We need a pneumatic needle gripper for the ply handling robots we build for composite and carpet shops. Suction leaks straight through carbon cloth, felt and carpet backing, so customers want needles that hold a limp ply, up to 0.5 kg of it, while the robot moves at up to 2 g. Needle depth has to be settable by hand from 0.5 mm for one thin ply to 2.5 mm for a thick stack, to about 0.1 mm. When it lets go, no point may stick out.

It goes into our split clamps: 20 mm h9 shank, clamp 36 mm across and 40 mm long. Keep it under 160 mm wide, 175 mm from ply to top of shank, and 350 g. One side works against a tray wall 100 mm high, so nothing on that side may be more than 15 mm from the shank's axis. Ply edges curl, so apart from the face on the ply keep everything 5 mm clear of it. Some stacks sit on an 8 mm pin that stands up to 30 mm proud, right under the shank. I also want two M4 holes 23 mm apart for our tube clip. Each gripper gets two 6 mm air lines from one bistable 5/2 valve on the robot, 4 to 6 bar, filtered and dry. Air stays on in an emergency stop and the ply must stay held. Carbon dust gets everywhere, so no electrics on the tool. Fitters must be able to change a needle on the robot.

We'll make about 200 a year. It's a mid-priced product: cost matters, but a dropped ply costs the customer more. We have CNC mills and lathes, grinding, sheet metal and printers in house, and outside firms for castings, mouldings, heat treatment and anodising. Pneumatics and fasteners come from catalogues.

The designer's answer:

**What the ply asks for**

At 2 g upward plus gravity, a 0.5 kg ply pulls with 0.5 × 29.4 = 15 N. The needles can carry that; the question is whether the cloth lets go first. A straight vertical needle holds by friction alone, so the needles must slant and cross, two sets pointing at each other.

The angle decides much of the rest. One millimetre deep, a needle at 45° lies under only 1 mm of cloth; at 20° it lies under 1/tan 20° = 2.7 mm. A shallow angle also gives fine adjustment. It needs stroke, though: a 10 mm stroke gives 3.4 mm of vertical travel at 20°, but only 2.6 mm at 15°, which leaves almost nothing to hide the points after a 2.5 mm pick. I take 20° and 10 mm.

**Where to put the cylinders**

The pin under the shank needs the middle of the tool empty for 30 mm. One central cylinder would keep both needle sets in step, but it still needs two guided slides, plus wedges or links led around that pin. Two small cylinders, one a side, are simpler.

The obvious way is to put each cylinder in line behind its needles and push. A 25 mm square, 32 mm long body at 20° with its lower corner 5 mm over the ply has its front face about 43 mm from the centre. The pair is then about 155 mm wide before any depth stop is added, and the block must reach out to both faces.

So I turn the cylinders round. Their backs bolt to a 30 mm wide block in a shallow V, rods outward and up. Each rod carries a slide that reaches back under its cylinder and holds the needles 19 mm below the rod's axis. The needles pierce as the rod pulls in. The price is a tilting moment, which needs a proper bearing.

**Force and needles**

I use bought 12 mm bore double-acting compact cylinders with 6 mm rods. At 6 bar the rod side gives 0.6 × π/4 × (144 − 36) = 51 N for piercing, and the full bore gives 68 N for withdrawing. At 4 bar piercing falls to 34 N a side, before about 3 N of seal friction.

Each side has two needles, 2 mm across and 50 mm long, in 420 stainless steel, hardened and ground. Their rows are shifted so that opposing needles pass 1 mm apart, and all stay outside the central 9 mm bore. With the ply shared by four needles, 3.7 N at the end of 8.6 mm of exposed needle gives 3.7 × 8.6 / 0.785 = 41 MPa; hardened 420 yields above 1000 MPa.

The holes in the block are 3 mm wide at the entry and narrow to 2.2 mm for the last 8 mm or so before the sole. The narrow part steadies the point and strips the cloth. The wide part matters as much: at full stroke it leaves 20 mm of free shank where a tight hole from the block's side would leave 9.4 mm. That makes the needle about ten times softer sideways, so it does not try to guide the slide.

**Keeping the slide straight**

At full pull the moment is 51 N × 19 mm = 0.97 N m. Left to the rod and the needles, it would rub the rod's collar and bend the needles. The cylinder already has a switch groove along its underside, so I use it as a rail. A greased brass pad in the slide runs against the cylinder's face, and two keys on it hang in the groove, with 0.05 mm of play in all. With the slide in, about 20 mm of guided length turns the moment into a couple of roughly 50 N; with it out, the length shrinks to about 13.5 mm and a stall there would give about 70 N. A needle that jams on withdrawal would tilt the slide the other way with 68 N × 19 mm = 1.3 N m; I treat that as a fault; the load on the keys and the groove's lips is still to be worked out, then tested. The pad also stops rotation. The lower groove then takes no switch, but the top and back grooves stay free.

The slide is milled from 6061-T6 in one piece, so the rod, pad and needle positions come from the same part. Its weakest line is in the end plate, where the stop screw's thread and two 6 mm holes leave 8 mm of the 25 mm width. If a slide jams as it withdraws, the bending there is 68 × 7.75 / (8 × 5²/6) = 16 MPa.

An M5 set screw through the end plate lands on the cylinder's face and sets the depth; a nut locks it. One turn is 0.8 mm of slide and 0.27 mm of depth. Only about 8 mm² of its tip bears, because the rest hangs over the collar's bore. At rest that is 51/8 = 6 MPa; the landing blow is higher, so speed must be limited. Each elbow has a fixed 0.5 mm orifice for that. I estimate 0.28 m/s piercing and 0.37 m/s withdrawing with 2 m of line, to be tested. A very short line will be faster on withdrawal, so the blow must be worked out for the shortest one.

**Block and shank**

At 200 a year a casting would still need every seat and hole machined, so the block is milled from 6061-T6 and anodised. In each seat, the needle guides and two locating pin holes are cut in one setting. The pins enter two of the cylinder's counterbores and two long M3 screws take the other diagonal, so nobody aligns anything by hand.

The shank is a separate turned stem, 105 mm long, bored 15 mm to save mass, with an M10 × 1 spigot. One piece with the block would mean milling a 20 mm shank out of a billet 155 mm tall. Between the seats the block's neck is 12.7 mm wide, with 1.4 mm beside the thread at the thinnest. The whole tool and ply at 2 g give 16 N; acting at the sole, that is about 1 MPa in the neck and 16 × 49.5 / 62 = 13 MPa in the stem's 8.6 mm relief; 6061-T6 yields at about 275 MPa. Tightening adds to both, so its torque has to be set.

**Air lines**

All four ports face the front, which keeps the wall side flat. Two Y unions hang in front of the stem on their own tubes: blue for grip, red for release. The top 40 mm of the stem stays clear for the clamp, by under 1 mm where the rear supply tube swings out.

**Assembly and service**

The stem goes into the block first, tightened by its flats. Then come pins, cylinders and their screws. Each slide is built up with pad and needles and pushed on, keys into the groove and needles into the block. A slot in the end plate takes the rod's flats, so the rod cannot turn while its screw is tightened. Stop screws, nuts, elbows and tubes follow. To change a needle, the fitter slackens its set screw from below, draws it out through the sole and pushes the new one home against the socket floor.

**Check against the brief**

- Ply of 0.5 kg at 2 g: the needles bear it; the hold in each cloth is to be tested.
- Depth 0.5 to 2.5 mm: met, 0 to 2.9 mm. A step of 0.1 mm is about 130° of screw.
- Points hidden: met, 0.5 mm inside the sole.
- Width 160 mm: met, 144 mm with the stops set for full depth and the slides out.
- Height 175 mm: met, 154.5 mm.
- Wall side 15 mm: met, 12.5 mm.
- Clearance 5 mm: met, 5.5 mm under the needles at the block's sides and 6 mm under the slides.
- Pin 8 × 30 mm: met, a 9 mm bore free for 34.5 mm.
- Clamp: the shank is drawn 19.97 mm, within h9 (19.948 to 20). There is about 0.4 mm to the rear supply tube; since the tubes flex, the fit in use isn't shown. The rear union needs a tie, not in the model yet, and then a test in the clamp.
- M4 holes, air lines, no electrics, needle change: met, with holes 23 mm apart, two 6 mm tubes, no electric part and one set screw a needle.
- Mass 350 g: not shown; the estimate, under 340 g, rests on assumed weights for the bought parts, to be weighed before release.
- Piercing at 4 bar: to be tested on the densest carpet.
- Held in an emergency stop: met while the air stays on. Vented, only seal friction holds.
- Cost: not costed; machining and catalogue parts must be priced before release.

Some weak spots stay open. Only the shared air keeps the two sides in step, and each stop is set separately; what a lag does to the ply is to be tested. The pad's keys must be cut to suit each batch of cylinders, since the groove was never meant as a bearing; its maker must be asked what it may carry. Slides and needles are open to dust, so the pads need regular grease, at an interval that a wear test must set.

design.py (build123d, millimetres) builds the pieces and their assembly, and ends with product, the parts list, where each made piece names the folder of its shop programs. Its other words: bodies: what moves as one, the first standing still; joins: how the copies of a body hold; joints: a tree, each at 0 in the pose drawn; after: joints that move first; holds_by: the pair that keeps a setting, or hand, or load; stops: copies that meet at the end of a range; order: each copy with the way it comes from, and how far; show: about six seconds of the product at work; stands: false if it is held, hung or bolted down; mounted: what a wall, door or bench holds; comes_out: pulls right out; part_of: the larger machine; digs: goes into the ground; yearly: how many are made in a year; spec: the ratings, loads, sizes and flows of such a product; drives: what moves each axis; tools: tool points with their payload; tolerances: datums, sizes and fits that matter, by piece. Part 1 of 2:

FILE: design.py
"""Pneumatic needle gripper: two compact cylinders in a shallow V drive crossed needles through the sole."""

import math

from build123d import *


# ---- Layout. A side's frame has its origin on the cylinder's seat, x along the rod and z up from it.
ANGLE = 20  # rods and needles to the sole
STROKE = 10
ROD_OUT = 6  # as set by the stop screws: the needles 0.9 deep, for a felt or three thin plies
EDGE = 0.3  # broken edges and lead-ins
COS, SIN = math.cos(math.radians(ANGLE)), math.sin(math.radians(ANGLE))

# ---- Threads: pitch and tap drill; the M10 is fine
M3, M4, M5, M10 = 3, 4, 5, 10
PITCH = {M3: 0.5, M4: 0.7, M5: 0.8, M10: 1}
TAP_DRILL = {d: round(d - p, 1) for d, p in PITCH.items()}
M3_CLEAR, DRILL_POINT = 3.4, 118

# ---- Compact cylinder, 12 bore x 10 stroke, magnet piston
CYL_SIDE, CYL_LENGTH, CYL_CORNER_D = 25, 32, 32
CYL_HOLES = 15.5  # square of the fixing holes
CYL_HOLE_D, CYL_SINK_D, CYL_SINK = 3.5, 6.5, 4
GROOVE_D, GROOVE_MOUTH, GROOVE_AT = 4.2, 2.8, 10.9  # C-slots for 4 mm switches on three sides
CAP_PORT, ROD_PORT = 6, 24.5  # M5 ports, from the seat
PORT_DEPTH, PORT_ORIFICE = 4.5, 2
BORE, CAP_WALL = 12, 2.5
ROD_D, ROD_FLATS, ROD_FLAT_LENGTH, ROD_PROUD = 6, 5, 3, 3.5
ROD_THREAD, ROD_SPIGOT, RIVET = 6, 4, 0.8  # M3 depth; the other end is riveted into the piston
PISTON_D, PISTON_LENGTH, PISTON_HEAD = 11.9, 10.5, 5
PISTON_TAIL_D, MAGNET_D, MAGNET_BORE, MAGNET_LENGTH = 10, 11.4, 7, 3
COVER_D, COVER_LENGTH, COVER_NOSE_D, COVER_NOSE, COVER_BORE = 13, 4, 10, 3, 6.06
CLIP_GROOVE_D, CLIP_SLOT, CLIP_T, CLIP_BACK, CLIP_LUG, CLIP_GAP, CLIP_HOLE = 13.6, 1.1, 1, 1.8, 3.4, 3.6, 1.5  # DIN 472, 13 x 1
SEAL_CORD, SEAL_GROOVE, SEAL_DEPTH = 1.5, 2, 1.25  # piston seal and rod seal
COVER_CORD, COVER_GROOVE, COVER_DEPTH = 1, 1.4, 0.8
PISTON_AT = CAP_WALL + ROD_OUT
COVER_AT = CAP_WALL + PISTON_LENGTH + STROKE + COVER_NOSE
ROD_END = CYL_LENGTH + ROD_PROUD + ROD_OUT

# ---- Block
BLOCK_W, BLOCK_H, FOOT_H = 30, 49.5, 13.5
BLOCK_D = CYL_SIDE  # flush with the cylinders
NOTCH_R = 1.5  # corner between seat and roof, clear of the cylinder
CORNER = 0.8  # chamfers along the sole and the top, and round the front and the back
CENTRE_BORE = TAP_DRILL[M10]  # passes over a stack's 8 mm locating pin
STEM_TAPPED = 17  # M10 x 1 in the top of that bore
MOUNT_X, MOUNT_Z = 11.5, 45.5  # M4 holes through the head, for a bracket or a tube clip
MOUNT_TAPPED = 8  # from front and back
SEAT_TAPPED, SEAT_DRILLED = 8, 9.5  # M3 holes in the seats
SEAT_SCREWS = [(-CYL_HOLES / 2, -CYL_HOLES / 2), (CYL_HOLES / 2, CYL_HOLES / 2)]  # one diagonal
SEAT_PINS = [(-y, z) for y, z in SEAT_SCREWS]  # the other diagonal: the round pin below, the diamond pin above
PIN_HOLE_D, PIN_HOLE_DEPTH = 4, 5  # H7, cut in one setting with the needle guides
SEAT_X, SEAT_Z = BLOCK_W / 2 - CYL_SIDE / 2 * SIN, FOOT_H + CYL_SIDE / 2 * COS
ROOF = CYL_SIDE / 2 + NOTCH_R

# ---- Locating pins: pressed into a seat; their heads enter the cylinder's two free counterbores with 0.04 of play
PIN_SHANK_D, PIN_SHANK, PIN_HEAD_D, PIN_HEAD, PIN_LEAD = 4.02, 4, 6.46, 3, 0.6
DIAMOND_LONG, DIAMOND_SHORT = 8.4, 4.9  # the second head is relieved toward the first, and only clocks the cylinder

# ---- Stem: 20 h9 shank for a split tooling clamp; its top 40 are clear of the air lines for a clamp 36 across
STEM_D = 19.97  # the middle of h9, once anodised
STEM_LENGTH, STEM_BORE, STEM_BORE_DEPTH = 105, 15, 95
SPIGOT_LENGTH, RELIEF_D, RELIEF_W = 15, 8.6, 2
DRAIN_D = 3  # lets the anodising bath out of the bore
STEM_FLATS, STEM_FLAT_LENGTH, STEM_CHAMFER = 17, 8, 0.6  # the flats lie on the solid foot

# ---- Needles: the two rows are shifted, so that they pass 1 mm apart
NEEDLE_D, NEEDLE_DROP = 2, 19  # under the rod's axis
NEEDLE_Y = (-6.5, 9.5)
NEEDLE_LENGTH, POINT_LENGTH, BUTT_CHAMFER = 50, 5, 0.2
CONE_END_D, TIP_D = 0.35, 0.02  # the point is ground after hardening
NIB_ANGLE = 19  # to the axis, of the edges of four facets that sharpen the cone, since the round grinder ends at 0.6
GUIDE_D, GUIDE_AT = 2.2, -13  # reamed from there to the sole: it steadies the point and strips the cloth
ENTRY_D = 3  # wide up to the guide, so that a needle is too long and limber to carry the slide

# ---- Slide: origin on the rod's end
SLIDE_W, PLATE_T = 25, 5
PILOT_W, PILOT, PILOT_DROP = 5.2, 1, 1.2  # a slot takes the rod's flats and keeps it from turning; the rod finds its own height in it
# The slot runs out at the plate's top: no finer cutter reaches it past the holder
PLATE_OUT = PLATE_T - PILOT
PLATE_TOP, GABLE_R, GABLE_SLOPE = 4, 5, 40
ARM_TOP, ARM_T, ROOT_R = -13, 1.5, 1.5
ARM_EDGE, ARM_EDGE_END = 0.5, -3.5  # chamfers along the arm; they run out before the plate
HOLDER_LENGTH, HOLDER_OUT, HOLDER_BOTTOM = 24, -4.5, -23
HOLDER_IN = HOLDER_OUT - HOLDER_LENGTH
KEEL_R = 10
KEEL_W, KEEL_ROOT_R = 6, 2.5
ACCESS_D = 6  # a key reaches the cylinder's lower screw through here
HEAD_SINK_D, HEAD_SINK = 6.2, 2  # for the rod screw
SOCKET_D, SOCKET_DEPTH = 2.05, 12.8  # the needle's butt bears on the floor when it pierces
CLAMP_X, CLAMP_TAPPED, CLAMP_DRILLED = HOLDER_IN + SOCKET_DEPTH / 2, 4, 5  # needle set screws, from below
STOP_DROP = 7  # M5 stop screw under the rod's axis; 8 mm2 of its tip bear on the cylinder's face, with 50 MPa as it lands

# ---- Wear pad: the slide's bearing, greased. Its face runs under the cylinder and its two keys hang in the lower C-slot,
# with 0.05 of play in all. So it keeps the slide from turning and takes the tilt both ways before the rod's bearing does:
# 17 N on the stop (0.36 N m) and 49 N at full pull (0.97 N m), with under 2 N across a needle
PAD_W, PAD_R, PAD_OUT = 16, 3, -7
PAD_LENGTH, PAD_T, PAD_PLAY = 20, 3, 0.01  # the face's share of the play
PAD_ROOM, PAD_END_ROOM = 0.03, 0.1  # in the pocket: its sides keep the keys in line with the needles, and the screw places the pad lengthwise
PAD_BAND = 0.01  # plus or minus, on each side of pad and pocket, as their finish passes leave them
PAD_X, PAD_FLOOR = PAD_OUT - PAD_LENGTH / 2, -CYL_SIDE / 2 - PAD_PLAY - PAD_T
PAD_SCREW_X, PAD_SCREW_SUNK = -2, 0.3  # from the pad's middle and its top
GREASE_W, GREASE_OUT = 3, -3.5  # grease slot, from the arm into the pad
GREASE_NOTCH = 3
KEY_D, KEY_W, KEY_H = GROOVE_D - 0.06, 3.8, 2.45  # the flanks are round with the slot, and cut to suit each batch of cylinders
KEY_AT = -GROOVE_AT - PAD_FLOOR  # their centre over the pad's underside
KEYS = [(-14, -6), (2, 6.5)]  # from the pad's middle; the inner key overhangs it
KEY_NOSE_W, KEY_NOSE = 2.2, 0.8  # tapered ends centre the slide before the pad's face meets the cylinder

# ---- Screws and nuts
CYL_SCREW, ROD_SCREW, PAD_SCREW, CLAMP_SCREW = 35, 6, 8, 3  # lengths, all M3
SUNK_HEAD_D = 6.72  # ISO 10642, M3
STOP_LENGTH, NUT_FLATS, NUT_T = 20, 8, 4  # M5; DIN 934

# ---- Push-in ports for 6 x 4 tube; depths run inward from the release button's face
TUBE_D, TUBE_BORE, TUBE_BEND = 6, 4, 16
TUBE_SEAT_D, SLEEVE_D, CARTRIDGE_D = 6.1, 7.2, 8.8
BARB_D, BARB_AT = 7.9, 5.3  # keeps a release button in its guide
SLEEVE_END, GRAB_AT, GRAB_T, GRAB_RISE, GRAB_BITE, GRAB_TEETH = 6.5, 6.8, 0.2, 0.7, 0.04, 8
TUBE_SEAL_AT, TUBE_SEAL_CORD, CARTRIDGE_END = 8.9, 1.7, 10

# ---- Elbow, M5: origin on the port's face, stud along z, tube along x
STUD_THREAD, STUD_HEX, STUD_HEX_H, GASKET_T, GASKET_D = 3.5, 8, 2.5, 0.5, 7.8
SWIVEL_D, SWIVEL_H, ELBOW_BORE, ELBOW_INSERT = 5, 3.5, 2.5, 13
THROTTLE_D, THROTTLE_LENGTH = 0.5, 1  # fixed orifice in the stud, which sets the slide's speed
ELBOW_H, ELBOW_REACH = 9.5, 15.5
ELBOW_D, ELBOW_RIM, ELBOW_STEP, ELBOW_NECK_D, ELBOW_LEG_D = 10.8, 12.3, 3, 9.2, 7.6
ELBOW_DOME, RIB_W = 3, 1.7  # the leg's crown over the tube's axis
ELBOW_BUTTON_D, ELBOW_BUTTON_T, ELBOW_GUIDE_AT = 10, 1.2, 2.9
OUTER_SWIVEL = 18  # the outer elbows lean in by so much more than the inner ones

# ---- Y union: origin between the two branch buttons, single port up
UNION_LENGTH, UNION_PITCH, UNION_D, UNION_NECK_D = 38, 13, 12.2, 12.4
UNION_SOCKET, UNION_CONE, UNION_ARM_D, UNION_NECK_AT = 12.5, 2.5, 9.6, 23.5
UNION_SHOULDER = [(14, 23.2, 10.2), (18, 21.4, 10.2), (20.5, 18.6, 10.6), (24, 11.8, 11.2)]  # height, width, thickness
UNION_HOLE_D, UNION_HOLE_AT, UNION_BOSS_D, UNION_BOSS_T, UNION_WEB = 3.2, 14.5, 6, 10.8, 2
UNION_BUTTON_D, UNION_BUTTON_T, COLLAR_D, COLLAR_AT, COLLAR_T = 11.6, 1.5, 11.8, 2.2, 1.6
UNION_INSERT, UNION_KNEE, UNION_FORK, UNION_WAY = 15, 16.5, 21, 3.6
FRONT_UNION, FRONT_LEAN, REAR_UNION = (0, -34, 79.5), 12, (0, -19, 65)
GRIP_LEADS, RELEASE_LEADS, SUPPLY_LEAD = (7, 4.5), (3, 3), 8  # from the elbow's and the union's button to the corner of the bend
SUPPLY_END, SUPPLY_Y = 145, -37  # the height where the robot's two lines end, and where the rear one comes down

LOW, HIGH = (Align.CENTER, Align.CENTER, Align.MIN), (Align.CENTER, Align.CENTER, Align.MAX)

# ---- Places: the needles' tips are the lowest points
TIP = HOLDER_IN + SOCKET_DEPTH - NEEDLE_LENGTH  # in the slide
NEEDLE_DEPTH = (NEEDLE_DROP + TIP_D / 2) * COS - (ROD_END + TIP) * SIN - SEAT_Z  # under the sole
BASE, FLIPPED = Pos(0, 0, NEEDLE_DEPTH), Rot(180, 0, 0)
RIGHT = Pos(SEAT_X, 0, SEAT_Z) * Rot(0, -ANGLE, 0)
SEATS = [RIGHT, Rot(0, 0, 180) * RIGHT]  # in the block
SIDES = [BASE * seat for seat in SEATS]
CYLINDERS = [SIDES[0], SIDES[1] * FLIPPED]  # both with their ports to the front
SLIDES = [side * Pos(ROD_END, 0, 0) for side in SIDES]
OUTWARD, INWARD = Rot(0, 90, 0), Rot(0, -90, 0)  # lay a part's z along the rod
ELBOWS = [cylinder * Pos(at, -CYL_SIDE / 2, 0) * Rot(90, 0, 0) * Rot(0, 0, way * (90 + swivel))
          for at, swivel in ((CAP_PORT, 0), (ROD_PORT, OUTER_SWIVEL)) for cylinder, way in zip(CYLINDERS, (1, -1))]
ELBOW_PORT = Pos(ELBOW_REACH, 0, ELBOW_H) * INWARD  # a port's z points inward
UNIONS = [BASE * Pos(REAR_UNION), BASE * Pos(FRONT_UNION) * Rot(FRONT_LEAN, 0, 0)]
UNION_PORTS = [Pos(UNION_PITCH / 2, 0, 0), Pos(-UNION_PITCH / 2, 0, 0), Pos(0, 0, UNION_LENGTH) * FLIPPED]


def spot(place, x=0, y=0, z=0):
    """A point of a placed part."""
    return (place * Pos(x, y, z)).position


def block_outline():
    """Corners (x, z, radius) of the block's front, anticlockwise."""
    half, notch = BLOCK_W / 2, spot(RIGHT, z=ROOF)
    right = [(half - CORNER, 0, 0), (half, CORNER, 0), (half, FOOT_H, 0), (notch.X, notch.Z, NOTCH_R),
             (half, notch.Z + (half - notch.X) * SIN / COS, 0), (half, BLOCK_H - CORNER, 0), (half - CORNER, BLOCK_H, 0)]
    return right + [(-x, z, r) for x, z, r in reversed(right)]


def slide_outline():
    """Corners (y, z, radius) of the slide seen along the rod, anticlockwise."""
    half, slope = SLIDE_W / 2, math.radians(GABLE_SLOPE)
    peak = PLATE_TOP - GABLE_R + GABLE_R / math.cos(slope)
    eaves = peak - half * math.tan(slope)
    return [(-half, HOLDER_BOTTOM, 0), (half, HOLDER_BOTTOM, 0), (half, eaves, GABLE_R), (0, peak, GABLE_R), (-half, eaves, GABLE_R)]


def key_outline(start, end):
    """Corners (x, y, radius) of a key of the wear pad seen from above, anticlockwise."""
    front = [(start, -KEY_NOSE_W / 2, 0), (start + KEY_NOSE, -KEY_W / 2, 0), (end, -KEY_W / 2, 0)]
    return front + [(x, -y, r) for x, y, r in reversed(front)]


def rounded(corners):
    """A sketch through corners (a, b, radius)."""
    with BuildSketch(mode=Mode.PRIVATE) as sketch:
        Polygon(*[corner[:2] for corner in corners], align=None)
        for a, b, radius in corners:
            if radius:
                fillet(sketch.vertices().sort_by_distance((a, b, 0))[0], radius)
    return sketch.sketch


def turned(*profile):
    """A solid of revolution about z through (diameter, z) points."""
    with BuildPart(mode=Mode.PRIVATE) as solid:
        with BuildSketch(Plane.XZ):
            Polygon(*[(d / 2, z) for d, z in profile], align=None)
        revolve(axis=Axis.Z)
    return solid.part


def point(d):
    """Height of a drill's point."""
    return d / 2 / math.tan(math.radians(DRILL_POINT / 2))


def drilled(d, depth):
    """The room of a blind drilled hole under z = 0."""
    return turned((0, 0), (d, 0), (d, -depth), (0, -depth - point(d)))


def tapped(d, depth, core_depth):
    """The room of a blind tapped hole under z = 0, with its lead-in and drill point."""
    core = TAP_DRILL[d]
    return turned((0, 0), (d + 2 * EDGE, 0), (d, -EDGE), (d, -depth), (core, -depth), (core, -core_depth), (0, -core_depth - point(core)))


# ---------------------------------------------------------------- made pieces

def make_block():
    with BuildPart() as block:
        with BuildSketch(Plane.XZ):
            add(rounded(block_outline()))
        extrude(amount=BLOCK_D / 2, both=True)
        chamfer(block.edges().group_by(Axis.Y)[0] + block.edges().group_by(Axis.Y)[-1], CORNER)
        with Locations(FLIPPED):  # centre bore
            CounterSinkHole(CENTRE_BORE / 2, CENTRE_BORE / 2 + EDGE, BLOCK_H, 90)
        with Locations((0, 0, BLOCK_H)):  # thread for the stem
            CounterSinkHole(M10 / 2, M10 / 2 + EDGE, STEM_TAPPED, 90)
        with Locations(*[Location((x, way * BLOCK_D / 2, MOUNT_Z), (-90 * way, 0, 0)) for x in (-MOUNT_X, MOUNT_X) for way in (-1, 1)]):
            add(tapped(M4, MOUNT_TAPPED, BLOCK_D / 2 + 1), mode=Mode.SUBTRACT)
        with Locations(*[seat * Pos(0, y, z) * OUTWARD for seat in SEATS for y, z in SEAT_SCREWS]):
            add(tapped(M3, SEAT_TAPPED, SEAT_DRILLED), mode=Mode.SUBTRACT)
        with Locations(*[seat * Pos(0, y, z) * OUTWARD for seat in SEATS for y, z in SEAT_PINS]):  # locating pins
            add(drilled(PIN_HOLE_D, PIN_HOLE_DEPTH), mode=Mode.SUBTRACT)
            Cone(PIN_HOLE_D / 2, PIN_HOLE_D / 2 + EDGE, EDGE, align=HIGH, mode=Mode.SUBTRACT)
        with Locations(*[seat * Pos(0, y, -NEEDLE_DROP) * OUTWARD for seat in SEATS for y in NEEDLE_Y]):  # needle guides
            add(drilled(ENTRY_D, -GUIDE_AT), mode=Mode.SUBTRACT)
            Cylinder(GUIDE_D / 2, BLOCK_W, align=HIGH, mode=Mode.SUBTRACT)
    return block.part


def make_stem():
    with BuildPart() as stem:
        Cylinder(STEM_D / 2, STEM_LENGTH, align=LOW)
        chamfer(stem.edges().group_by(Axis.Z)[0], EDGE)
        Cylinder(RELIEF_D / 2, RELIEF_W, align=HIGH)
        with Locations((0, 0, -RELIEF_W)):
            Cylinder(M10 / 2, SPIGOT_LENGTH - RELIEF_W, align=HIGH)
        chamfer(stem.edges().group_by(Axis.Z)[0] + stem.edges().group_by(Axis.Z)[-1], STEM_CHAMFER)
        with Locations((0, 0, STEM_LENGTH)):
            add(drilled(STEM_BORE, STEM_BORE_DEPTH), mode=Mode.SUBTRACT)
        chamfer(stem.edges().group_by(Axis.Z)[-1].sort_by(SortBy.LENGTH)[0], EDGE)
        Hole(DRAIN_D / 2)
        with Locations(*[(way * (STEM_FLATS + STEM_D) / 2, 0, 0) for way in (-1, 1)]):  # spanner flats
            Box(STEM_D, STEM_D, STEM_FLAT_LENGTH, align=LOW, mode=Mode.SUBTRACT)
    return stem.part


def make_slide():
    under = ARM_TOP - ARM_T
    with BuildPart() as slide:
        with BuildSketch(Plane.YZ.offset(HOLDER_IN)):
            add(rounded(slide_outline()))
        extrude(amount=PLATE_OUT - HOLDER_IN)
        fillet(slide.edges().filter_by(Axis.Y).group_by(Axis.Z)[0].sort_by(Axis.X)[-1], KEEL_R)
        with BuildSketch(Plane.XZ):  # room for the cylinder
            add(rounded([(HOLDER_IN, ARM_TOP, 0), (-PILOT, ARM_TOP, ROOT_R), (-PILOT, PLATE_TOP + 1, 0), (HOLDER_IN, PLATE_TOP + 1, 0)]))
        extrude(amount=SLIDE_W, both=True, mode=Mode.SUBTRACT)
        with BuildSketch(Plane.YZ.offset(HOLDER_OUT)):  # cut away on both sides of the keel
            with Locations(*[(way * (KEEL_W + SLIDE_W) / 2, under - SLIDE_W / 2) for way in (-1, 1)]):
                RectangleRounded(SLIDE_W, SLIDE_W, KEEL_ROOT_R)
        extrude(amount=SLIDE_W, mode=Mode.SUBTRACT)
        with BuildSketch(Plane.XY.offset(PAD_FLOOR)):  # pad pocket
            with Locations((PAD_X, 0)):
                RectangleRounded(PAD_LENGTH, PAD_W, PAD_R)
        extrude(amount=PAD_T, mode=Mode.SUBTRACT)
        chamfer(slide.faces().filter_by(Plane.XY).sort_by(Axis.Z)[-1].inner_wires()[0].edges(), EDGE)
        with BuildSketch(Plane.XY.offset(ARM_TOP)):  # chamfers along the arm
            for side in (-SLIDE_W / 2 - ARM_EDGE, SLIDE_W / 2 + ARM_EDGE):
                SlotCenterPoint((HOLDER_IN, side), (ARM_EDGE_END, side), 4 * ARM_EDGE)
        extrude(amount=-1.5 * ARM_EDGE, taper=45, mode=Mode.SUBTRACT)
        with BuildSketch(Plane.XY.offset(PAD_FLOOR)):  # grease slot
            with Locations((PAD_OUT, 0)):
                SlotOverall(2 * (GREASE_OUT - PAD_OUT), GREASE_W)
        extrude(amount=PAD_T, mode=Mode.SUBTRACT)
        with Locations(Pos(PLATE_OUT, 0, 0) * OUTWARD):  # rod screw
            CounterBoreHole(M3_CLEAR / 2, HEAD_SINK_D / 2, HEAD_SINK, PLATE_T)
        for width, depth, taper in ((PILOT_W, PILOT, 0), (PILOT_W + 2 * EDGE, EDGE, 45)):  # slot for the rod's flats, and its lead-in
            with BuildSketch(Plane.YZ.offset(-PILOT)):
                SlotCenterPoint((0, PLATE_TOP), (0, -PILOT_DROP), width)
            extrude(amount=depth, taper=taper, mode=Mode.SUBTRACT)
        with Locations(Pos(PLATE_OUT, 0, -STOP_DROP) * OUTWARD):  # stop screw
            CounterSinkHole(M5 / 2, M5 / 2 + EDGE, PLATE_T, 90)
        with Locations(*[Pos(PLATE_OUT, way * CYL_HOLES / 2, -CYL_HOLES / 2) * OUTWARD for way in (-1, 1)]):
            CounterSinkHole(ACCESS_D / 2, ACCESS_D / 2 + EDGE, PLATE_T, 90)
        with Locations(*[Pos(HOLDER_IN, y, -NEEDLE_DROP) * INWARD for y in NEEDLE_Y]):  # needle sockets
            CounterSinkHole(SOCKET_D / 2, SOCKET_D / 2 + EDGE, SOCKET_DEPTH, 90)
        with Locations(*[Pos(CLAMP_X, y, HOLDER_BOTTOM) * FLIPPED for y in NEEDLE_Y]):  # needle screws
            add(tapped(M3, CLAMP_TAPPED, CLAMP_DRILLED), mode=Mode.SUBTRACT)
        with Locations((PAD_X + PAD_SCREW_X, 0, PAD_FLOOR)):
            CounterSinkHole(M3 / 2, M3 / 2 + EDGE, PAD_FLOOR - HOLDER_BOTTOM, 90)
    return slide.part


def make_wear_pad():
    with BuildPart() as pad:
        with BuildSketch():
            RectangleRounded(PAD_LENGTH - 2 * PAD_END_ROOM, PAD_W - 2 * PAD_ROOM, PAD_R)
        extrude(amount=PAD_T)
        chamfer(pad.edges().group_by(Axis.Z)[-1], EDGE)
        with BuildSketch():  # grease notch
            with Locations((PAD_LENGTH / 2, 0)):
                SlotOverall(2 * GREASE_NOTCH, GREASE_W)
        extrude(amount=PAD_T, mode=Mode.SUBTRACT)
        with BuildSketch(Plane.XY.offset(PAD_T)):  # keys
            for start, end in KEYS:
                add(rounded(key_outline(start, end)))
        keys = extrude(amount=KEY_H, mode=Mode.PRIVATE)
        with Locations(Pos(0, 0, KEY_AT) * OUTWARD):
            flanks = Cylinder(KEY_D / 2, 2 * PAD_LENGTH, mode=Mode.PRIVATE)
        add(keys & flanks)
        with Locations((PAD_SCREW_X, 0, PAD_T)):
            CounterSinkHole(M3_CLEAR / 2, SUNK_HEAD_D / 2 + PAD_SCREW_SUNK, PAD_T, 90)
    return pad.part


def make_needle():
    with BuildPart() as needle:
        Cylinder(NEEDLE_D / 2, NEEDLE_LENGTH - POINT_LENGTH, align=LOW)
        chamfer(needle.edges().group_by(Axis.Z)[0], BUTT_CHAMFER)
        with Locations((0, 0, NEEDLE_LENGTH)):
            Cone(NEEDLE_D / 2, CONE_END_D / 2, POINT_LENGTH, align=HIGH)
        for back in (0, NEEDLE_LENGTH):  # facets
            with BuildSketch(Plane.XY.offset(NEEDLE_LENGTH - back)):
                RegularPolygon(TIP_D / 2 + back * math.tan(math.radians(NIB_ANGLE)), 4)
        loft(mode=Mode.INTERSECT)
    return needle.part


# ---------------------------------------------------------------- compact cylinder, bought as one unit

def make_cylinder_body():
    clip = COVER_AT + COVER_LENGTH
    with BuildPart() as body:
        with BuildSketch(Plane.YZ):
            Rectangle(CYL_SIDE, CYL_SIDE)
            Circle(CYL_CORNER_D / 2, mode=Mode.INTERSECT)
            with PolarLocations(GROOVE_AT, 3, -90, 270):
                Circle(GROOVE_D / 2, mode=Mode.SUBTRACT)
                Rectangle(GROOVE_D, GROOVE_MOUTH, align=(Align.MIN, Align.CENTER), mode=Mode.SUBTRACT)
        extrude(amount=CYL_LENGTH)
        with Locations(OUTWARD):
            add(turned((0, CAP_WALL), (BORE, CAP_WALL), (BORE, COVER_AT), (COVER_D, COVER_AT), (COVER_D, clip), (CLIP_GROOVE_D, clip), (CLIP_GROOVE_D, clip + CLIP_SLOT),
                       (COVER_D, clip + CLIP_SLOT), (COVER_D, CYL_LENGTH), (0, CYL_LENGTH)), mode=Mode.SUBTRACT)
        with Locations(Plane.YZ.offset(CYL_LENGTH), Plane.ZY):
            with GridLocations(CYL_HOLES, CYL_HOLES, 2, 2):
                CounterBoreHole(CYL_HOLE_D / 2, CYL_SINK_D / 2, CYL_SINK, CYL_LENGTH)
        with Locations(*[Location((at, -CYL_SIDE / 2, 0), (90, 0, 0)) for at in (CAP_PORT, ROD_PORT)]):
            CounterBoreHole(PORT_ORIFICE / 2, M5 / 2, PORT_DEPTH, CYL_SIDE / 2)
    return body.part


def make_piston_rod():
    back = PISTON_AT - ROD_END
    with BuildPart() as rod:
        add(turned((0, back), (ROD_SPIGOT + 2 * RIVET, back), (ROD_SPIGOT, back + RIVET), (ROD_SPIGOT, back + PISTON_LENGTH), (ROD_D, back + PISTON_LENGTH),
                   (ROD_D, -EDGE), (ROD_D - 2 * EDGE, 0), (M3, 0), (M3, -ROD_THREAD), (0, -ROD_THREAD - point(M3))))
        with Locations(*[(0, way * (ROD_FLATS + ROD_D) / 2, 0) for way in (-1, 1)]):
            Box(ROD_D, ROD_D, ROD_FLAT_LENGTH, align=HIGH, mode=Mode.SUBTRACT)
    return rod.part


def make_piston():
    head, seal, root = PISTON_LENGTH - PISTON_HEAD, PISTON_LENGTH - PISTON_HEAD / 2, BORE - 2 * SEAL_DEPTH
    with BuildPart() as piston:
        add(turned((ROD_SPIGOT, RIVET), (ROD_SPIGOT + 2 * RIVET, 0), (PISTON_TAIL_D, 0), (PISTON_TAIL_D, head - MAGNET_LENGTH),
                   (MAGNET_BORE, head - MAGNET_LENGTH), (MAGNET_BORE, head), (PISTON_D, head),
                   (PISTON_D, seal - SEAL_GROOVE / 2), (root, seal - SEAL_GROOVE / 2), (root, seal + SEAL_GROOVE / 2), (PISTON_D, seal + SEAL_GROOVE / 2),
                   (PISTON_D, PISTON_LENGTH - EDGE), (PISTON_D - 2 * EDGE, PISTON_LENGTH), (ROD_SPIGOT, PISTON_LENGTH)))
    return piston.part


def make_piston_magnet():
    with BuildPart() as magnet:
        Cylinder(MAGNET_D / 2, MAGNET_LENGTH, align=HIGH)
        Hole(MAGNET_BORE / 2)
    return magnet.part


def make_rod_cover():
    bore, inner, outer, middle = COVER_BORE, ROD_D + 2 * SEAL_DEPTH, COVER_D - 2 * COVER_DEPTH, COVER_LENGTH / 2
    with BuildPart() as cover:
        add(turned((bore, -COVER_NOSE), (COVER_NOSE_D, -COVER_NOSE), (COVER_NOSE_D, 0), (COVER_D, 0), (COVER_D, middle - COVER_GROOVE / 2), (outer, middle - COVER_GROOVE / 2),
                   (outer, middle + COVER_GROOVE / 2), (COVER_D, middle + COVER_GROOVE / 2), (COVER_D, COVER_LENGTH), (bore, COVER_LENGTH),
                   (bore, middle + SEAL_GROOVE / 2), (inner, middle + SEAL_GROOVE / 2), (inner, middle - SEAL_GROOVE / 2), (bore, middle - SEAL_GROOVE / 2)))
    return cover.part


def make_circlip():
    outer = CLIP_GROOVE_D / 2
    eye = CLIP_GAP / 2 + CLIP_HOLE
    eyes = [(way * eye, -math.sqrt((outer - CLIP_LUG / 2) ** 2 - eye ** 2)) for way in (-1, 1)]
    with BuildPart() as clip:
        with BuildSketch():
            Circle(outer)
            with Locations((0, -CLIP_BACK / 5)):
                Circle(outer - 0.8 * CLIP_BACK, mode=Mode.SUBTRACT)
            Rectangle(2 * eye, 2 * outer, align=(Align.CENTER, Align.MAX), mode=Mode.SUBTRACT)
            with Locations(*eyes):
                Circle(CLIP_HOLE)
                Circle(CLIP_HOLE / 2, mode=Mode.SUBTRACT)
        extrude(amount=CLIP_T)
    return clip.part


def seal_ring(inner, outer, cord):
    """A seal of round section, unsqueezed, midway between two diameters."""
    with BuildPart() as ring:
        Torus((inner + outer) / 4, cord / 2)
    return ring.part


def make_piston_seal():
    return seal_ring(BORE - 2 * SEAL_DEPTH, BORE, SEAL_CORD)


def make_rod_seal():
    return seal_ring(ROD_D, ROD_D + 2 * SEAL_DEPTH, SEAL_CORD)


def make_cover_seal():
    return seal_ring(COVER_D - 2 * COVER_DEPTH, COVER_D, COVER_CORD)


# ---------------------------------------------------------------- push-in fittings, bought as units

def port_room(start, insert):
    """The room in a fitting's body for guide, grab ring, seal and tube."""
    return turned((0, start), (CARTRIDGE_D, start), (CARTRIDGE_D, CARTRIDGE_END), (TUBE_SEAT_D, CARTRIDGE_END), (TUBE_SEAT_D, insert), (0, insert))


def release_button(d, thick):
    with BuildPart() as button:
        add(turned((TUBE_SEAT_D, 0), (d, 0), (d, thick), (SLEEVE_D, thick), (SLEEVE_D, BARB_AT), (BARB_D, BARB_AT), (TUBE_SEAT_D + 2 * EDGE, SLEEVE_END), (TUBE_SEAT_D, SLEEVE_END)))
        fillet(button.edges().group_by(Axis.Z)[0].sort_by(SortBy.LENGTH)[-1], EDGE)
    return button.part


def make_elbow_button():
    return release_button(ELBOW_BUTTON_D, ELBOW_BUTTON_T)


def make_union_button():
    return release_button(UNION_BUTTON_D, UNION_BUTTON_T)


def make_elbow_guide():
    with BuildPart() as guide:
        add(turned((SLEEVE_D, ELBOW_GUIDE_AT), (CARTRIDGE_D, ELBOW_GUIDE_AT), (CARTRIDGE_D, GRAB_AT), (BARB_D, GRAB_AT), (BARB_D, BARB_AT), (SLEEVE_D, BARB_AT)))
    return guide.part


def make_union_collar():
    rim = COLLAR_AT + COLLAR_T
    with BuildPart() as collar:
        add(turned((SLEEVE_D, COLLAR_AT), (COLLAR_D, COLLAR_AT), (COLLAR_D, rim), (CARTRIDGE_D, rim), (CARTRIDGE_D, GRAB_AT), (BARB_D, GRAB_AT), (BARB_D, BARB_AT), (SLEEVE_D, BARB_AT)))
    return collar.part


def make_grab_ring():
    teeth, root = TUBE_D - 2 * GRAB_BITE, BARB_D
    with BuildPart() as ring:
        add(turned((CARTRIDGE_D, GRAB_AT), (CARTRIDGE_D, GRAB_AT + GRAB_T), (root, GRAB_AT + GRAB_T), (teeth, GRAB_AT + GRAB_T + GRAB_RISE), (teeth, GRAB_AT + GRAB_RISE), (root, GRAB_AT)))
        with PolarLocations(TUBE_D / 2, GRAB_TEETH):
            Box(SLEEVE_D - TUBE_D, 2 * GRAB_T, CARTRIDGE_END, align=LOW, mode=Mode.SUBTRACT)
    return ring.part


def make_tube_seal():
    return seal_ring(TUBE_D, CARTRIDGE_D, TUBE_SEAL_CORD)


def make_elbow_stud():
    neck = GASKET_T + STUD_HEX_H
    with BuildPart() as stud:
        with BuildSketch(Plane.XY.offset(GASKET_T)):
            RegularPolygon(STUD_HEX / 2, 6, major_radius=False)
        extrude(amount=STUD_HEX_H)
        add(turned((0, -STUD_THREAD), (TAP_DRILL[M5], -STUD_THREAD), (M5, -STUD_THREAD + PITCH[M5] / 2), (M5, neck), (SWIVEL_D, neck + SWIVEL_H), (0, neck + SWIVEL_H)))
        with Locations((0, 0, THROTTLE_LENGTH - STUD_THREAD)):
            Cylinder(ELBOW_BORE / 2, ELBOW_H + STUD_THREAD, align=LOW, mode=Mode.SUBTRACT)
        Hole(THROTTLE_D / 2)
    return stud.part


def make_elbow_gasket():
    with BuildPart() as gasket:
        Cylinder(GASKET_D / 2, GASKET_T, align=LOW)
        Hole(M5 / 2)
    return gasket.part


def make_elbow_body():
    foot, crown, leg = GASKET_T + STUD_HEX_H, ELBOW_H + ELBOW_DOME, ELBOW_LEG_D / 2
    with BuildPart() as body:
        with Locations(Pos(0, 0, ELBOW_H) * OUTWARD):
            add(turned((0, 0), (ELBOW_NECK_D, 0), (ELBOW_NECK_D, ELBOW_STEP), (ELBOW_D, ELBOW_STEP), (ELBOW_D, ELBOW_RIM), (0, ELBOW_RIM)))
        fillet(body.edges().group_by(Axis.X)[-1], EDGE)
        with BuildSketch(Plane.XZ):  # the leg over the stud, domed
            add(rounded([(0, foot, 0), (leg, foot, 0), (leg, crown, leg - EDGE), (0, crown, 0)]))
        revolve(axis=Axis.Z)
        with Locations((0, 0, ELBOW_H - 1)):  # corner rib
            Box(leg - 0.1, RIB_W, ELBOW_NECK_D / 2 + 0.9, align=(Align.MAX, Align.CENTER, Align.MIN))
        with Locations((0, 0, foot)):
            Cylinder(SWIVEL_D / 2, SWIVEL_H, align=LOW, mode=Mode.SUBTRACT)
            Cylinder(ELBOW_BORE / 2, ELBOW_H - foot + ELBOW_DOME / 2, align=LOW, mode=Mode.SUBTRACT)
        with Locations(ELBOW_PORT):
            add(port_room(0, ELBOW_INSERT), mode=Mode.SUBTRACT)
            Cylinder(ELBOW_BORE / 2 + 0.1, ELBOW_REACH, align=LOW, mode=Mode.SUBTRACT)
    return body.part


def make_union_body():
    rim = COLLAR_AT + COLLAR_T
    with BuildPart() as body:
        for height, width, thick in UNION_SHOULDER:
            with BuildSketch(Plane.XY.offset(height)):
                SlotOverall(width, thick)
        loft()
        with Locations(*UNION_PORTS[:2]):
            add(turned((0, rim), (UNION_D, rim), (UNION_D, UNION_SOCKET), (UNION_ARM_D, UNION_SOCKET + UNION_CONE), (0, UNION_SOCKET + UNION_CONE)))
        add(turned((0, UNION_KNEE + 1), (UNION_ARM_D, UNION_KNEE + 1), (UNION_NECK_D, UNION_NECK_AT), (UNION_NECK_D, UNION_LENGTH - rim), (0, UNION_LENGTH - rim)))
        with Locations((0, 0, rim + 1)):
            Box(UNION_PITCH, UNION_WEB, UNION_HOLE_AT - rim - 1, align=LOW)
        with Locations(Location((0, 0, UNION_HOLE_AT), (90, 0, 0))):  # eye for a screw or tie
            Cylinder(UNION_BOSS_D / 2, UNION_BOSS_T)
            Hole(UNION_HOLE_D / 2)
        with Locations(*UNION_PORTS):
            add(port_room(0, UNION_INSERT), mode=Mode.SUBTRACT)
        with Locations(*UNION_PORTS[:2]):  # air passages: up each branch, slanting together, and out
            Cylinder(TUBE_BORE / 2, UNION_KNEE + TUBE_BORE / 2, align=LOW, mode=Mode.SUBTRACT)
        for port in UNION_PORTS[:2]:
            knee, fork = spot(port, z=UNION_KNEE), Vector(port.position.X / 10, 0, UNION_FORK)
            with BuildSketch(Plane(knee, z_dir=fork - knee)):
                Circle(UNION_WAY / 2)
            extrude(amount=(fork - knee).length, mode=Mode.SUBTRACT)
        with Locations((0, 0, UNION_FORK - TUBE_BORE / 2)):
            Cylinder(TUBE_BORE / 2, UNION_INSERT, align=LOW, mode=Mode.SUBTRACT)
    return body.part


def tube(corners):
    """6 x 4 tube along a run of corners, with its origin at the first."""
    with BuildPart() as hose:
        with BuildLine() as run:
            FilletPolyline(*[corner - corners[0] for corner in corners], radius=TUBE_BEND)
        with BuildSketch(Plane((0, 0, 0), z_dir=corners[1] - corners[0])):
            Circle(TUBE_D / 2)
            Circle(TUBE_BORE / 2, mode=Mode.SUBTRACT)
        sweep(path=run.wire())
    return hose.part


def branch_run(k):
    """From the k-th elbow up to its union: 0 and 1 release, 2 and 3 grip."""
    elbow, union, leads = ELBOWS[k] * ELBOW_PORT, UNIONS[k // 2] * UNION_PORTS[k % 2], (RELEASE_LEADS, GRIP_LEADS)[k // 2]
    return [spot(elbow, z=ELBOW_INSERT), spot(elbow, z=-leads[0]), spot(union, z=-leads[1]), spot(union, z=UNION_INSERT)]


def supply_run(k):
    """From the k-th union's single port up to the robot's lines; the rear tube swings clear of the stem's clamp."""
    port = UNIONS[k] * UNION_PORTS[2]
    start, lead = spot(port, z=UNION_INSERT), spot(port, z=-SUPPLY_LEAD)
    bend = lead if k else Vector(0, SUPPLY_Y, SUPPLY_END - 2 * TUBE_D)
    return [start, *([] if k else [lead]), bend, Vector(0, bend.Y, SUPPLY_END)]


def make_right_release_tube():
    return tube(branch_run(0))


def make_left_release_tube():
    return mirror(make_right_release_tube(), Plane.YZ)


def make_right_grip_tube():
    return tube(branch_run(2))


def make_left_grip_tube():
    return mirror(make_right_grip_tube(), Plane.YZ)


def make_release_supply_tube():
    return tube(supply_run(0))


def make_grip_supply_tube():
    return tube(supply_run(1))


# ---------------------------------------------------------------- pins, screws and nuts

def make_locating_pin():
    with BuildPart() as pin:
        Cylinder(PIN_SHANK_D / 2, PIN_SHANK, align=HIGH)
        chamfer(pin.edges().group_by(Axis.Z)[0], EDGE)
        Cylinder(PIN_HEAD_D / 2, PIN_HEAD, align=LOW)
        chamfer(pin.edges().group_by(Axis.Z)[-1], PIN_LEAD)
    return pin.part


def make_diamond_pin():
    with BuildPart() as pin:
        add(make_locating_pin())
        with BuildSketch():
            Polygon((DIAMOND_LONG / 2, 0), (0, DIAMOND_SHORT / 2), (-DIAMOND_LONG / 2, 0), (0, -DIAMOND_SHORT / 2), align=None)
        extrude(amount=PIN_SHANK + PIN_HEAD, both=True, mode=Mode.INTERSECT)
    return pin.part


def screw(d, length, head, key, depth):
    """A socket screw: head is its (diameter, z) outline from the shank up."""
    tip = 0.75 * PITCH[d]
    with BuildPart() as part:
        add(turned((0, -length), (d - 2 * tip, -length), (d, tip - length), *head, (0, head[-1][1])))
        with BuildSketch(Plane.XY.offset(head[-1][1])):
            RegularPolygon(key / 2, 6, major_radius=False)
        extrude(amount=-depth, mode=Mode.SUBTRACT)
    return part.part


def make_cylinder_screw():
    return screw(M3, CYL_SCREW, [(M3, 0), (5.5, 0), (5.5, 2.7), (5, 3)], 2.5, 1.6)


def make_rod_screw():
    return screw(M3, ROD_SCREW, [(M3, 0), (5.7, 0), (5.7, 0.3), (5.2, 0.7), (4.1, 1.25), (2.6, 1.65)], 2, 1)


def make_pad_screw():
    return screw(M3, PAD_SCREW, [(M3, (M3 - SUNK_HEAD_D) / 2), (SUNK_HEAD_D, 0)], 2, 1.3)


def make_needle_screw():
    return screw(M3, CLAMP_SCREW, [(M3, 0)], 1.5, 2)


def make_stop_screw():
    return screw(M5, STOP_LENGTH, [(M5, -0.6), (3.8, 0)], 2.5, 3)


def make_lock_nut():
    with BuildPart() as nut:
        with BuildSketch():
            RegularPolygon(NUT_FLATS / 2, 6, major_radius=False)
        extrude(amount=NUT_T)
        add(turned((M5, 0), (NUT_FLATS - 0.2, 0), (NUT_FLATS + 2, 0.6), (NUT_FLATS + 2, NUT_T - 0.6), (NUT_FLATS - 0.2, NUT_T), (M5, NUT_T)), mode=Mode.INTERSECT)
    return nut.part


if __name__ == "__main__":
    elbow_ports = [elbow * ELBOW_PORT for elbow in ELBOWS]
    union_ports = [union * port for union in UNIONS for port in UNION_PORTS]
    pistons = [side * Pos(PISTON_AT, 0, 0) * OUTWARD for side in SIDES]
    covers = [side * Pos(COVER_AT, 0, 0) * OUTWARD for side in SIDES]
    grab_ring, tube_seal = make_grab_ring(), make_tube_seal()

    def copies(piece, places, shift=Location()):
        return [place * shift * piece for place in places]

    assembly = Compound(children=[
        BASE * make_block(),  # Block-1
        BASE * Pos(0, 0, BLOCK_H) * make_stem(),  # Stem-1
        *copies(make_locating_pin(), SIDES, Pos(0, *SEAT_PINS[0]) * OUTWARD),  # Locating pin
        *copies(make_diamond_pin(), SIDES, Pos(0, *SEAT_PINS[1]) * OUTWARD * Rot(0, 0, -45)),  # Diamond pin
        *copies(make_cylinder_body(), CYLINDERS),  # Cylinder body
        *copies(make_piston_rod(), SLIDES, OUTWARD),  # Piston rod
        *copies(make_piston(), pistons),  # Piston
        *copies(make_piston_magnet(), pistons, Pos(0, 0, PISTON_LENGTH - PISTON_HEAD)),  # Piston magnet
        *copies(make_piston_seal(), pistons, Pos(0, 0, PISTON_LENGTH - PISTON_HEAD / 2)),  # Piston seal
        *copies(make_rod_cover(), covers),  # Rod cover
        *copies(make_rod_seal(), covers, Pos(0, 0, COVER_LENGTH / 2)),  # Rod seal
        *copies(make_cover_seal(), covers, Pos(0, 0, COVER_LENGTH / 2)),  # Cover seal
        *copies(make_circlip(), covers, Pos(0, 0, COVER_LENGTH)),  # Circlip
        *copies(make_cylinder_screw(), [side * Pos(CYL_LENGTH - CYL_SINK, y, z) for side in SIDES for y, z in SEAT_SCREWS], OUTWARD),  # Cylinder screw
        *copies(make_slide(), SLIDES),  # Slide
        *copies(make_rod_screw(), SLIDES, Pos(PLATE_OUT - HEAD_SINK, 0, 0) * OUTWARD),  # Rod screw
        *copies(make_wear_pad(), SLIDES, Pos(PAD_X, 0, PAD_FLOOR)),  # Wear pad
        *copies(make_pad_screw(), SLIDES, Pos(PAD_X + PAD_SCREW_X, 0, PAD_FLOOR + PAD_T - PAD_SCREW_SUNK)),  # Pad screw
        *copies(make_needle(), [slide * Pos(HOLDER_IN + SOCKET_DEPTH, y, -NEEDLE_DROP) for slide in SLIDES for y in NEEDLE_Y], INWARD),  # Needle
        *copies(make_needle_screw(), [slide * Pos(CLAMP_X, y, -NEEDLE_DROP - NEEDLE_D / 2 - CLAMP_SCREW) for slide in SLIDES for y in NEEDLE_Y], FLIPPED),  # Needle screw
        *copies(make_stop_screw(), SIDES, Pos(CYL_LENGTH + STOP_LENGTH, 0, -STOP_DROP) * OUTWARD),  # Stop screw
        *copies(make_lock_nut(), SLIDES, Pos(PLATE_OUT, 0, -STOP_DROP) * OUTWARD),  # Lock nut
        *copies(make_elbow_stud(), ELBOWS),  # Elbow stud
        *copies(make_elbow_gasket(), ELBOWS),  # Elbow gasket
        *copies(make_elbow_body(), ELBOWS),  # Elbow body
        *copies(make_elbow_guide(), elbow_ports),  # Elbow guide
        *copies(make_elbow_button(), elbow_ports),  # Elbow button
        *copies(grab_ring, elbow_ports),  # Elbow grab ring
        *copies(tube_seal, elbow_ports, Pos(0, 0, TUBE_SEAL_AT)),  # Elbow seal
        *copies(make_union_body(), UNIONS),  # Union body
        *copies(make_union_collar(), union_ports),  # Union collar
        *copies(make_union_button(), union_ports),  # Union button
        *copies(grab_ring, union_ports),  # Union grab ring
        *copies(tube_seal, union_ports, Pos(0, 0, TUBE_SEAL_AT)),  # Union seal
        Pos(branch_run(0)[0]) * make_right_release_tube(),  # Right release tube-1
        Pos(branch_run(1)[0]) * make_left_release_tube(),  # Left release tube-1
        Pos(branch_run(2)[0]) * make_right_grip_tube(),  # Right grip tube-1
        Pos(branch_run(3)[0]) * make_left_grip_tube(),  # Left grip tube-1
        Pos(supply_run(0)[0]) * make_release_supply_tube(),  # Release supply tube-1
        Pos(supply_run(1)[0]) * make_grip_supply_tube(),  # Grip supply tube-1
    ])


# ---------------------------------------------------------------- product

def at(place, x=0, y=0, z=0):
    return [round(v, 3) for v in spot(place, x, y, z)]


def way(place, x=0, y=0, z=0):
    return [round(v, 6) for v in spot(place, x, y, z) - place.position]


def thread(male, d, start, end):
    return {"male": male, "d": d, "pitch": PITCH[d], "from": [round(v, 3) for v in start], "to": [round(v, 3) for v in end]}


def part(unit, material, finish, grams, **more):
    return {"bought": unit, "material": material, "finish": finish, "grams": grams, **more}


CYLINDER = "compact air cylinder 12 x 10, double acting, magnet piston, inside thread M3, 10 bar"
ELBOW = f"miniature one-touch elbow with fixed orifice {THROTTLE_D}, M5 stud, 6 mm tube, white PBT, 10 bar"
UNION = "push-in Y union, 6 mm tube, 10 bar"
PIN = f"{PIN_HEAD_D} x {PIN_HEAD}, press-in shank {PIN_HOLE_D} x {PIN_SHANK}"
RED, BLUE = "#c81e19 plastic", "#0a5ac8 plastic"
NAMES = ("right", "left")
RELEASE_TUBES, GRIP_TUBES = ["Right release tube-1", "Left release tube-1"], ["Right grip tube-1", "Left grip tube-1"]
BRANCHES, SUPPLIES = RELEASE_TUBES + GRIP_TUBES, ["Release supply tube-1", "Grip supply tube-1"]
PINS = ["Locating pin", "Diamond pin"]
MOVING = ["Piston rod", "Piston", "Piston magnet", "Piston seal"]
FIXED = ["Cylinder body", "Rod cover", "Rod seal", "Cover seal", "Circlip"]
ELBOW_PARTS = ["Elbow stud", "Elbow gasket", "Elbow body", "Elbow guide", "Elbow button", "Elbow grab ring", "Elbow seal"]
PORT_PARTS = ["Union collar", "Union button", "Union grab ring", "Union seal"]
BAR, SEAL_FRICTION = 6, 3  # bar; newtons a cylinder
PUSH, PULL = (round(BAR / 10 * math.pi / 4 * (BORE ** 2 - d ** 2)) for d in (0, ROD_D))  # newtons a cylinder
WITHDRAWN = STROKE - ROD_OUT
BACKED_OFF = ROD_OUT / PITCH[M5] * 360  # degrees of a stop screw, for the full stroke
RUN_IN = round(NEEDLE_DEPTH / SIN / PITCH[M5] * 360, -1)  # and for no depth at all
LOOSE = 180  # a lock nut
STOP_GRIP = ROD_END + PLATE_OUT - CYL_LENGTH  # from the stop screw's tip to the plate's outer face
STOP_OFF, NUT_OFF = ((length / PITCH[M5] + 1) * 360 for length in (STOP_GRIP + NUT_T, STOP_LENGTH - STOP_GRIP))  # until the screw has left plate and nut, and the nut the screw


def named(pieces, k, each=1):
    return [f"{piece}-{each * k + i + 1}" for piece in pieces for i in range(each)]


def both(**values):
    return {f"{name} {joint}": value for name in NAMES for joint, value in values.items()}


def hose(colour, finish, run):
    length = round(sum((b - a).length for a, b in zip(run, run[1:])))
    return part(f"polyurethane air tube 6 x 4, {colour}, 10 bar, cut to {length} mm", "TPU", finish, round(0.019 * length, 1), tube=TUBE_D)


def pad_fit(x, floor, length, width):
    """The wear pad or its pocket: seat, front side and inner end are the datums, and both sides are held close."""
    z = round(floor + PAD_T / 2, 3)
    return {"general": "ISO 2768-mK", "datums": [[x, PAD_W / 4, floor], [x, -width / 2, z], [x - length / 2, 0, z]],
            "features": [{"at": [x, side, z], "place": PAD_BAND} for side in (-width / 2, width / 2)]}


def side_steps(k):
    out, up = way(SIDES[k], x=1), way(SIDES[k], z=1)
    return [
        {"put": named(PINS, k), "from": out, "travel": 15},
        {"put": named(FIXED + MOVING, k), "from": out, "travel": 20},
        {"put": named(["Cylinder screw"], k, 2), "from": out, "travel": 45},
        {"group": f"{NAMES[k]} slide", "steps": [
            {"put": named(["Slide"], k)},
            {"put": named(["Wear pad"], k), "from": up, "travel": 25},
            {"put": named(["Pad screw"], k), "from": up, "travel": 30},
            {"put": named(["Needle"], k, 2), "from": way(SIDES[k], x=-1), "travel": 20},
            {"put": named(["Needle screw"], k, 2), "from": way(SIDES[k], z=-1), "travel": 10}]},
        {"put": [f"@{NAMES[k]} slide"], "from": out, "travel": 70},
        {"put": named(["Rod screw"], k), "from": out, "travel": 15},
        {"put": named(["Stop screw"], k), "from": out, "travel": 20},
        {"put": named(["Lock nut"], k), "from": out, "travel": 12}]


def line_steps(k):
    return [
        *[{"put": [BRANCHES[i]], "from": way(ELBOWS[i], x=1), "travel": ELBOW_INSERT + 1} for i in (2 * k, 2 * k + 1)],
        {"put": named(["Union body"], k) + named(PORT_PARTS, k, 3), "from": way(UNIONS[k], z=1), "travel": UNION_INSERT + 5},
        {"put": [SUPPLIES[k]], "from": way(UNIONS[k], z=1), "travel": UNION_INSERT + 5}]


product = {
    "name": "Pneumatic needle gripper",
    "yearly": 200,
    "pieces": {
        "Block": {"folder": "block", "material": "aluminium 6061-T6", "finish": "anodised aluminium",
                  "threads": [thread(False, M10, (0, 0, BLOCK_H), (0, 0, BLOCK_H - STEM_TAPPED))]},
        "Stem": {"folder": "stem", "material": "aluminium 6061-T6", "finish": "anodised aluminium",
                 "threads": [thread(True, M10, (0, 0, -RELIEF_W), (0, 0, -SPIGOT_LENGTH))]},
        "Slide": {"folder": "slide", "material": "aluminium 6061-T6", "finish": "anodised aluminium",
                  "threads": [thread(False, M5, (PLATE_OUT, 0, -STOP_DROP), (-PILOT, 0, -STOP_DROP))]},
        "Wear pad": {"folder": "wear_pad", "material": "brass C360", "finish": "brass"},
        "Needle": {"folder": "needle", "material": "stainless steel 420", "finish": "stainless steel"},
        "Locating pin": part(f"locating pin, round head {PIN}", "stainless steel", "stainless steel", 1.1),
        "Diamond pin": part(f"locating pin, diamond head {PIN}", "stainless steel", "stainless steel", 0.8),
        "Cylinder body": part(CYLINDER, "aluminium", "anodised aluminium", 36,
                              threads=[thread(False, M5, (x, -CYL_SIDE / 2, 0), (x, PORT_DEPTH - CYL_SIDE / 2, 0)) for x in (CAP_PORT, ROD_PORT)]),
        "Piston rod": part(CYLINDER, "stainless steel", "stainless steel", 5.6, threads=[thread(False, M3, (0, 0, 0), (0, 0, -ROD_THREAD))]),
        "Piston": part(CYLINDER, "aluminium", "aluminium", 1.8),
        "Piston magnet": part(CYLINDER, "bonded ferrite", "dark grey plastic", 0.7),
        "Piston seal": part(CYLINDER, "rubber NBR", "black rubber", 0.07),
        "Rod cover": part(CYLINDER, "aluminium", "anodised aluminium", 1.2),
        "Rod seal": part(CYLINDER, "rubber NBR", "black rubber", 0.05),
        "Cover seal": part(CYLINDER, "rubber NBR", "black rubber", 0.04),
        "Circlip": part(CYLINDER, "spring steel", "blackened steel", 0.4),
        "Cylinder screw": {"bought": f"ISO4762 M3x{CYL_SCREW}", "finish": "stainless steel"},
        "Rod screw": {"bought": f"ISO7380 M3x{ROD_SCREW}", "finish": "stainless steel"},
        "Pad screw": {"bought": f"ISO10642 M3x{PAD_SCREW}", "finish": "stainless steel"},
        "Needle screw": {"bought": f"ISO4026 M3x{CLAMP_SCREW}", "finish": "stainless steel"},
        "Stop screw": {"bought": f"ISO4026 M5x{STOP_LENGTH}", "finish": "stainless steel"},
        "Lock nut": part("hexagon nut DIN 934 M5", "stainless steel", "stainless steel", 1.1, threads=[thread(False, M5, (0, 0, 0), (0, 0, NUT_T))]),
        "Elbow stud": part(ELBOW, "brass", "nickel", 1.8, threads=[thread(True, M5, (0, 0, 0), (0, 0, -STUD_THREAD))]),
        "Elbow gasket": part(ELBOW, "rubber NBR", "black rubber", 0.02),
        "Elbow body": part(ELBOW, "PBT", "white plastic", 1.2),
        "Elbow guide": part(ELBOW, "stainless steel", "stainless steel", 0.5),
        "Elbow button": part(ELBOW, "acetal (POM)", "white plastic", 0.2),
        "Elbow grab ring": part(ELBOW, "stainless spring steel 301", "stainless steel", 0.05),
        "Elbow seal": part(ELBOW, "rubber NBR", "black rubber", 0.06),
        "Union body": part(UNION, "PBT", "black plastic", 4.2),
        "Union collar": part(UNION, "zinc", "nickel", 1.1),
        "Union button": part(UNION, "acetal (POM)", "black plastic", 0.25),
        "Union grab ring": part(UNION, "stainless spring steel 301", "stainless steel", 0.05),
        "Union seal": part(UNION, "rubber NBR", "black rubber", 0.06),
        "Right release tube": hose("red", RED, branch_run(0)),
        "Left release tube": hose("red", RED, branch_run(1)),
        "Right grip tube": hose("blue", BLUE, branch_run(2)),
        "Left grip tube": hose("blue", BLUE, branch_run(3)),
        "Release supply tube": hose("red", RED, supply_run(0)),
        "Grip supply tube": hose("blue", BLUE, supply_run(1)),
    },
    "tolerances": {
        "Slide": pad_fit(PAD_X, PAD_FLOOR, PAD_LENGTH, PAD_W),
        "Wear pad": pad_fit(0, 0, PAD_LENGTH - 2 * PAD_END_ROOM, PAD_W - 2 * PAD_ROOM),
    },
    "bodies": {
        "frame": ["Block-1", "Stem-1"],
        **{f"{name} slide": named(MOVING + ["Slide", "Rod screw", "Wear pad", "Pad screw"], k) + named(["Needle", "Needle screw"], k, 2) for k, name in enumerate(NAMES)},
        **{f"{name} stop": named(["Stop screw"], k) for k, name in enumerate(NAMES)},
        **{f"{name} nut": named(["Lock nut"], k) for k, name in enumerate(NAMES)},
    },
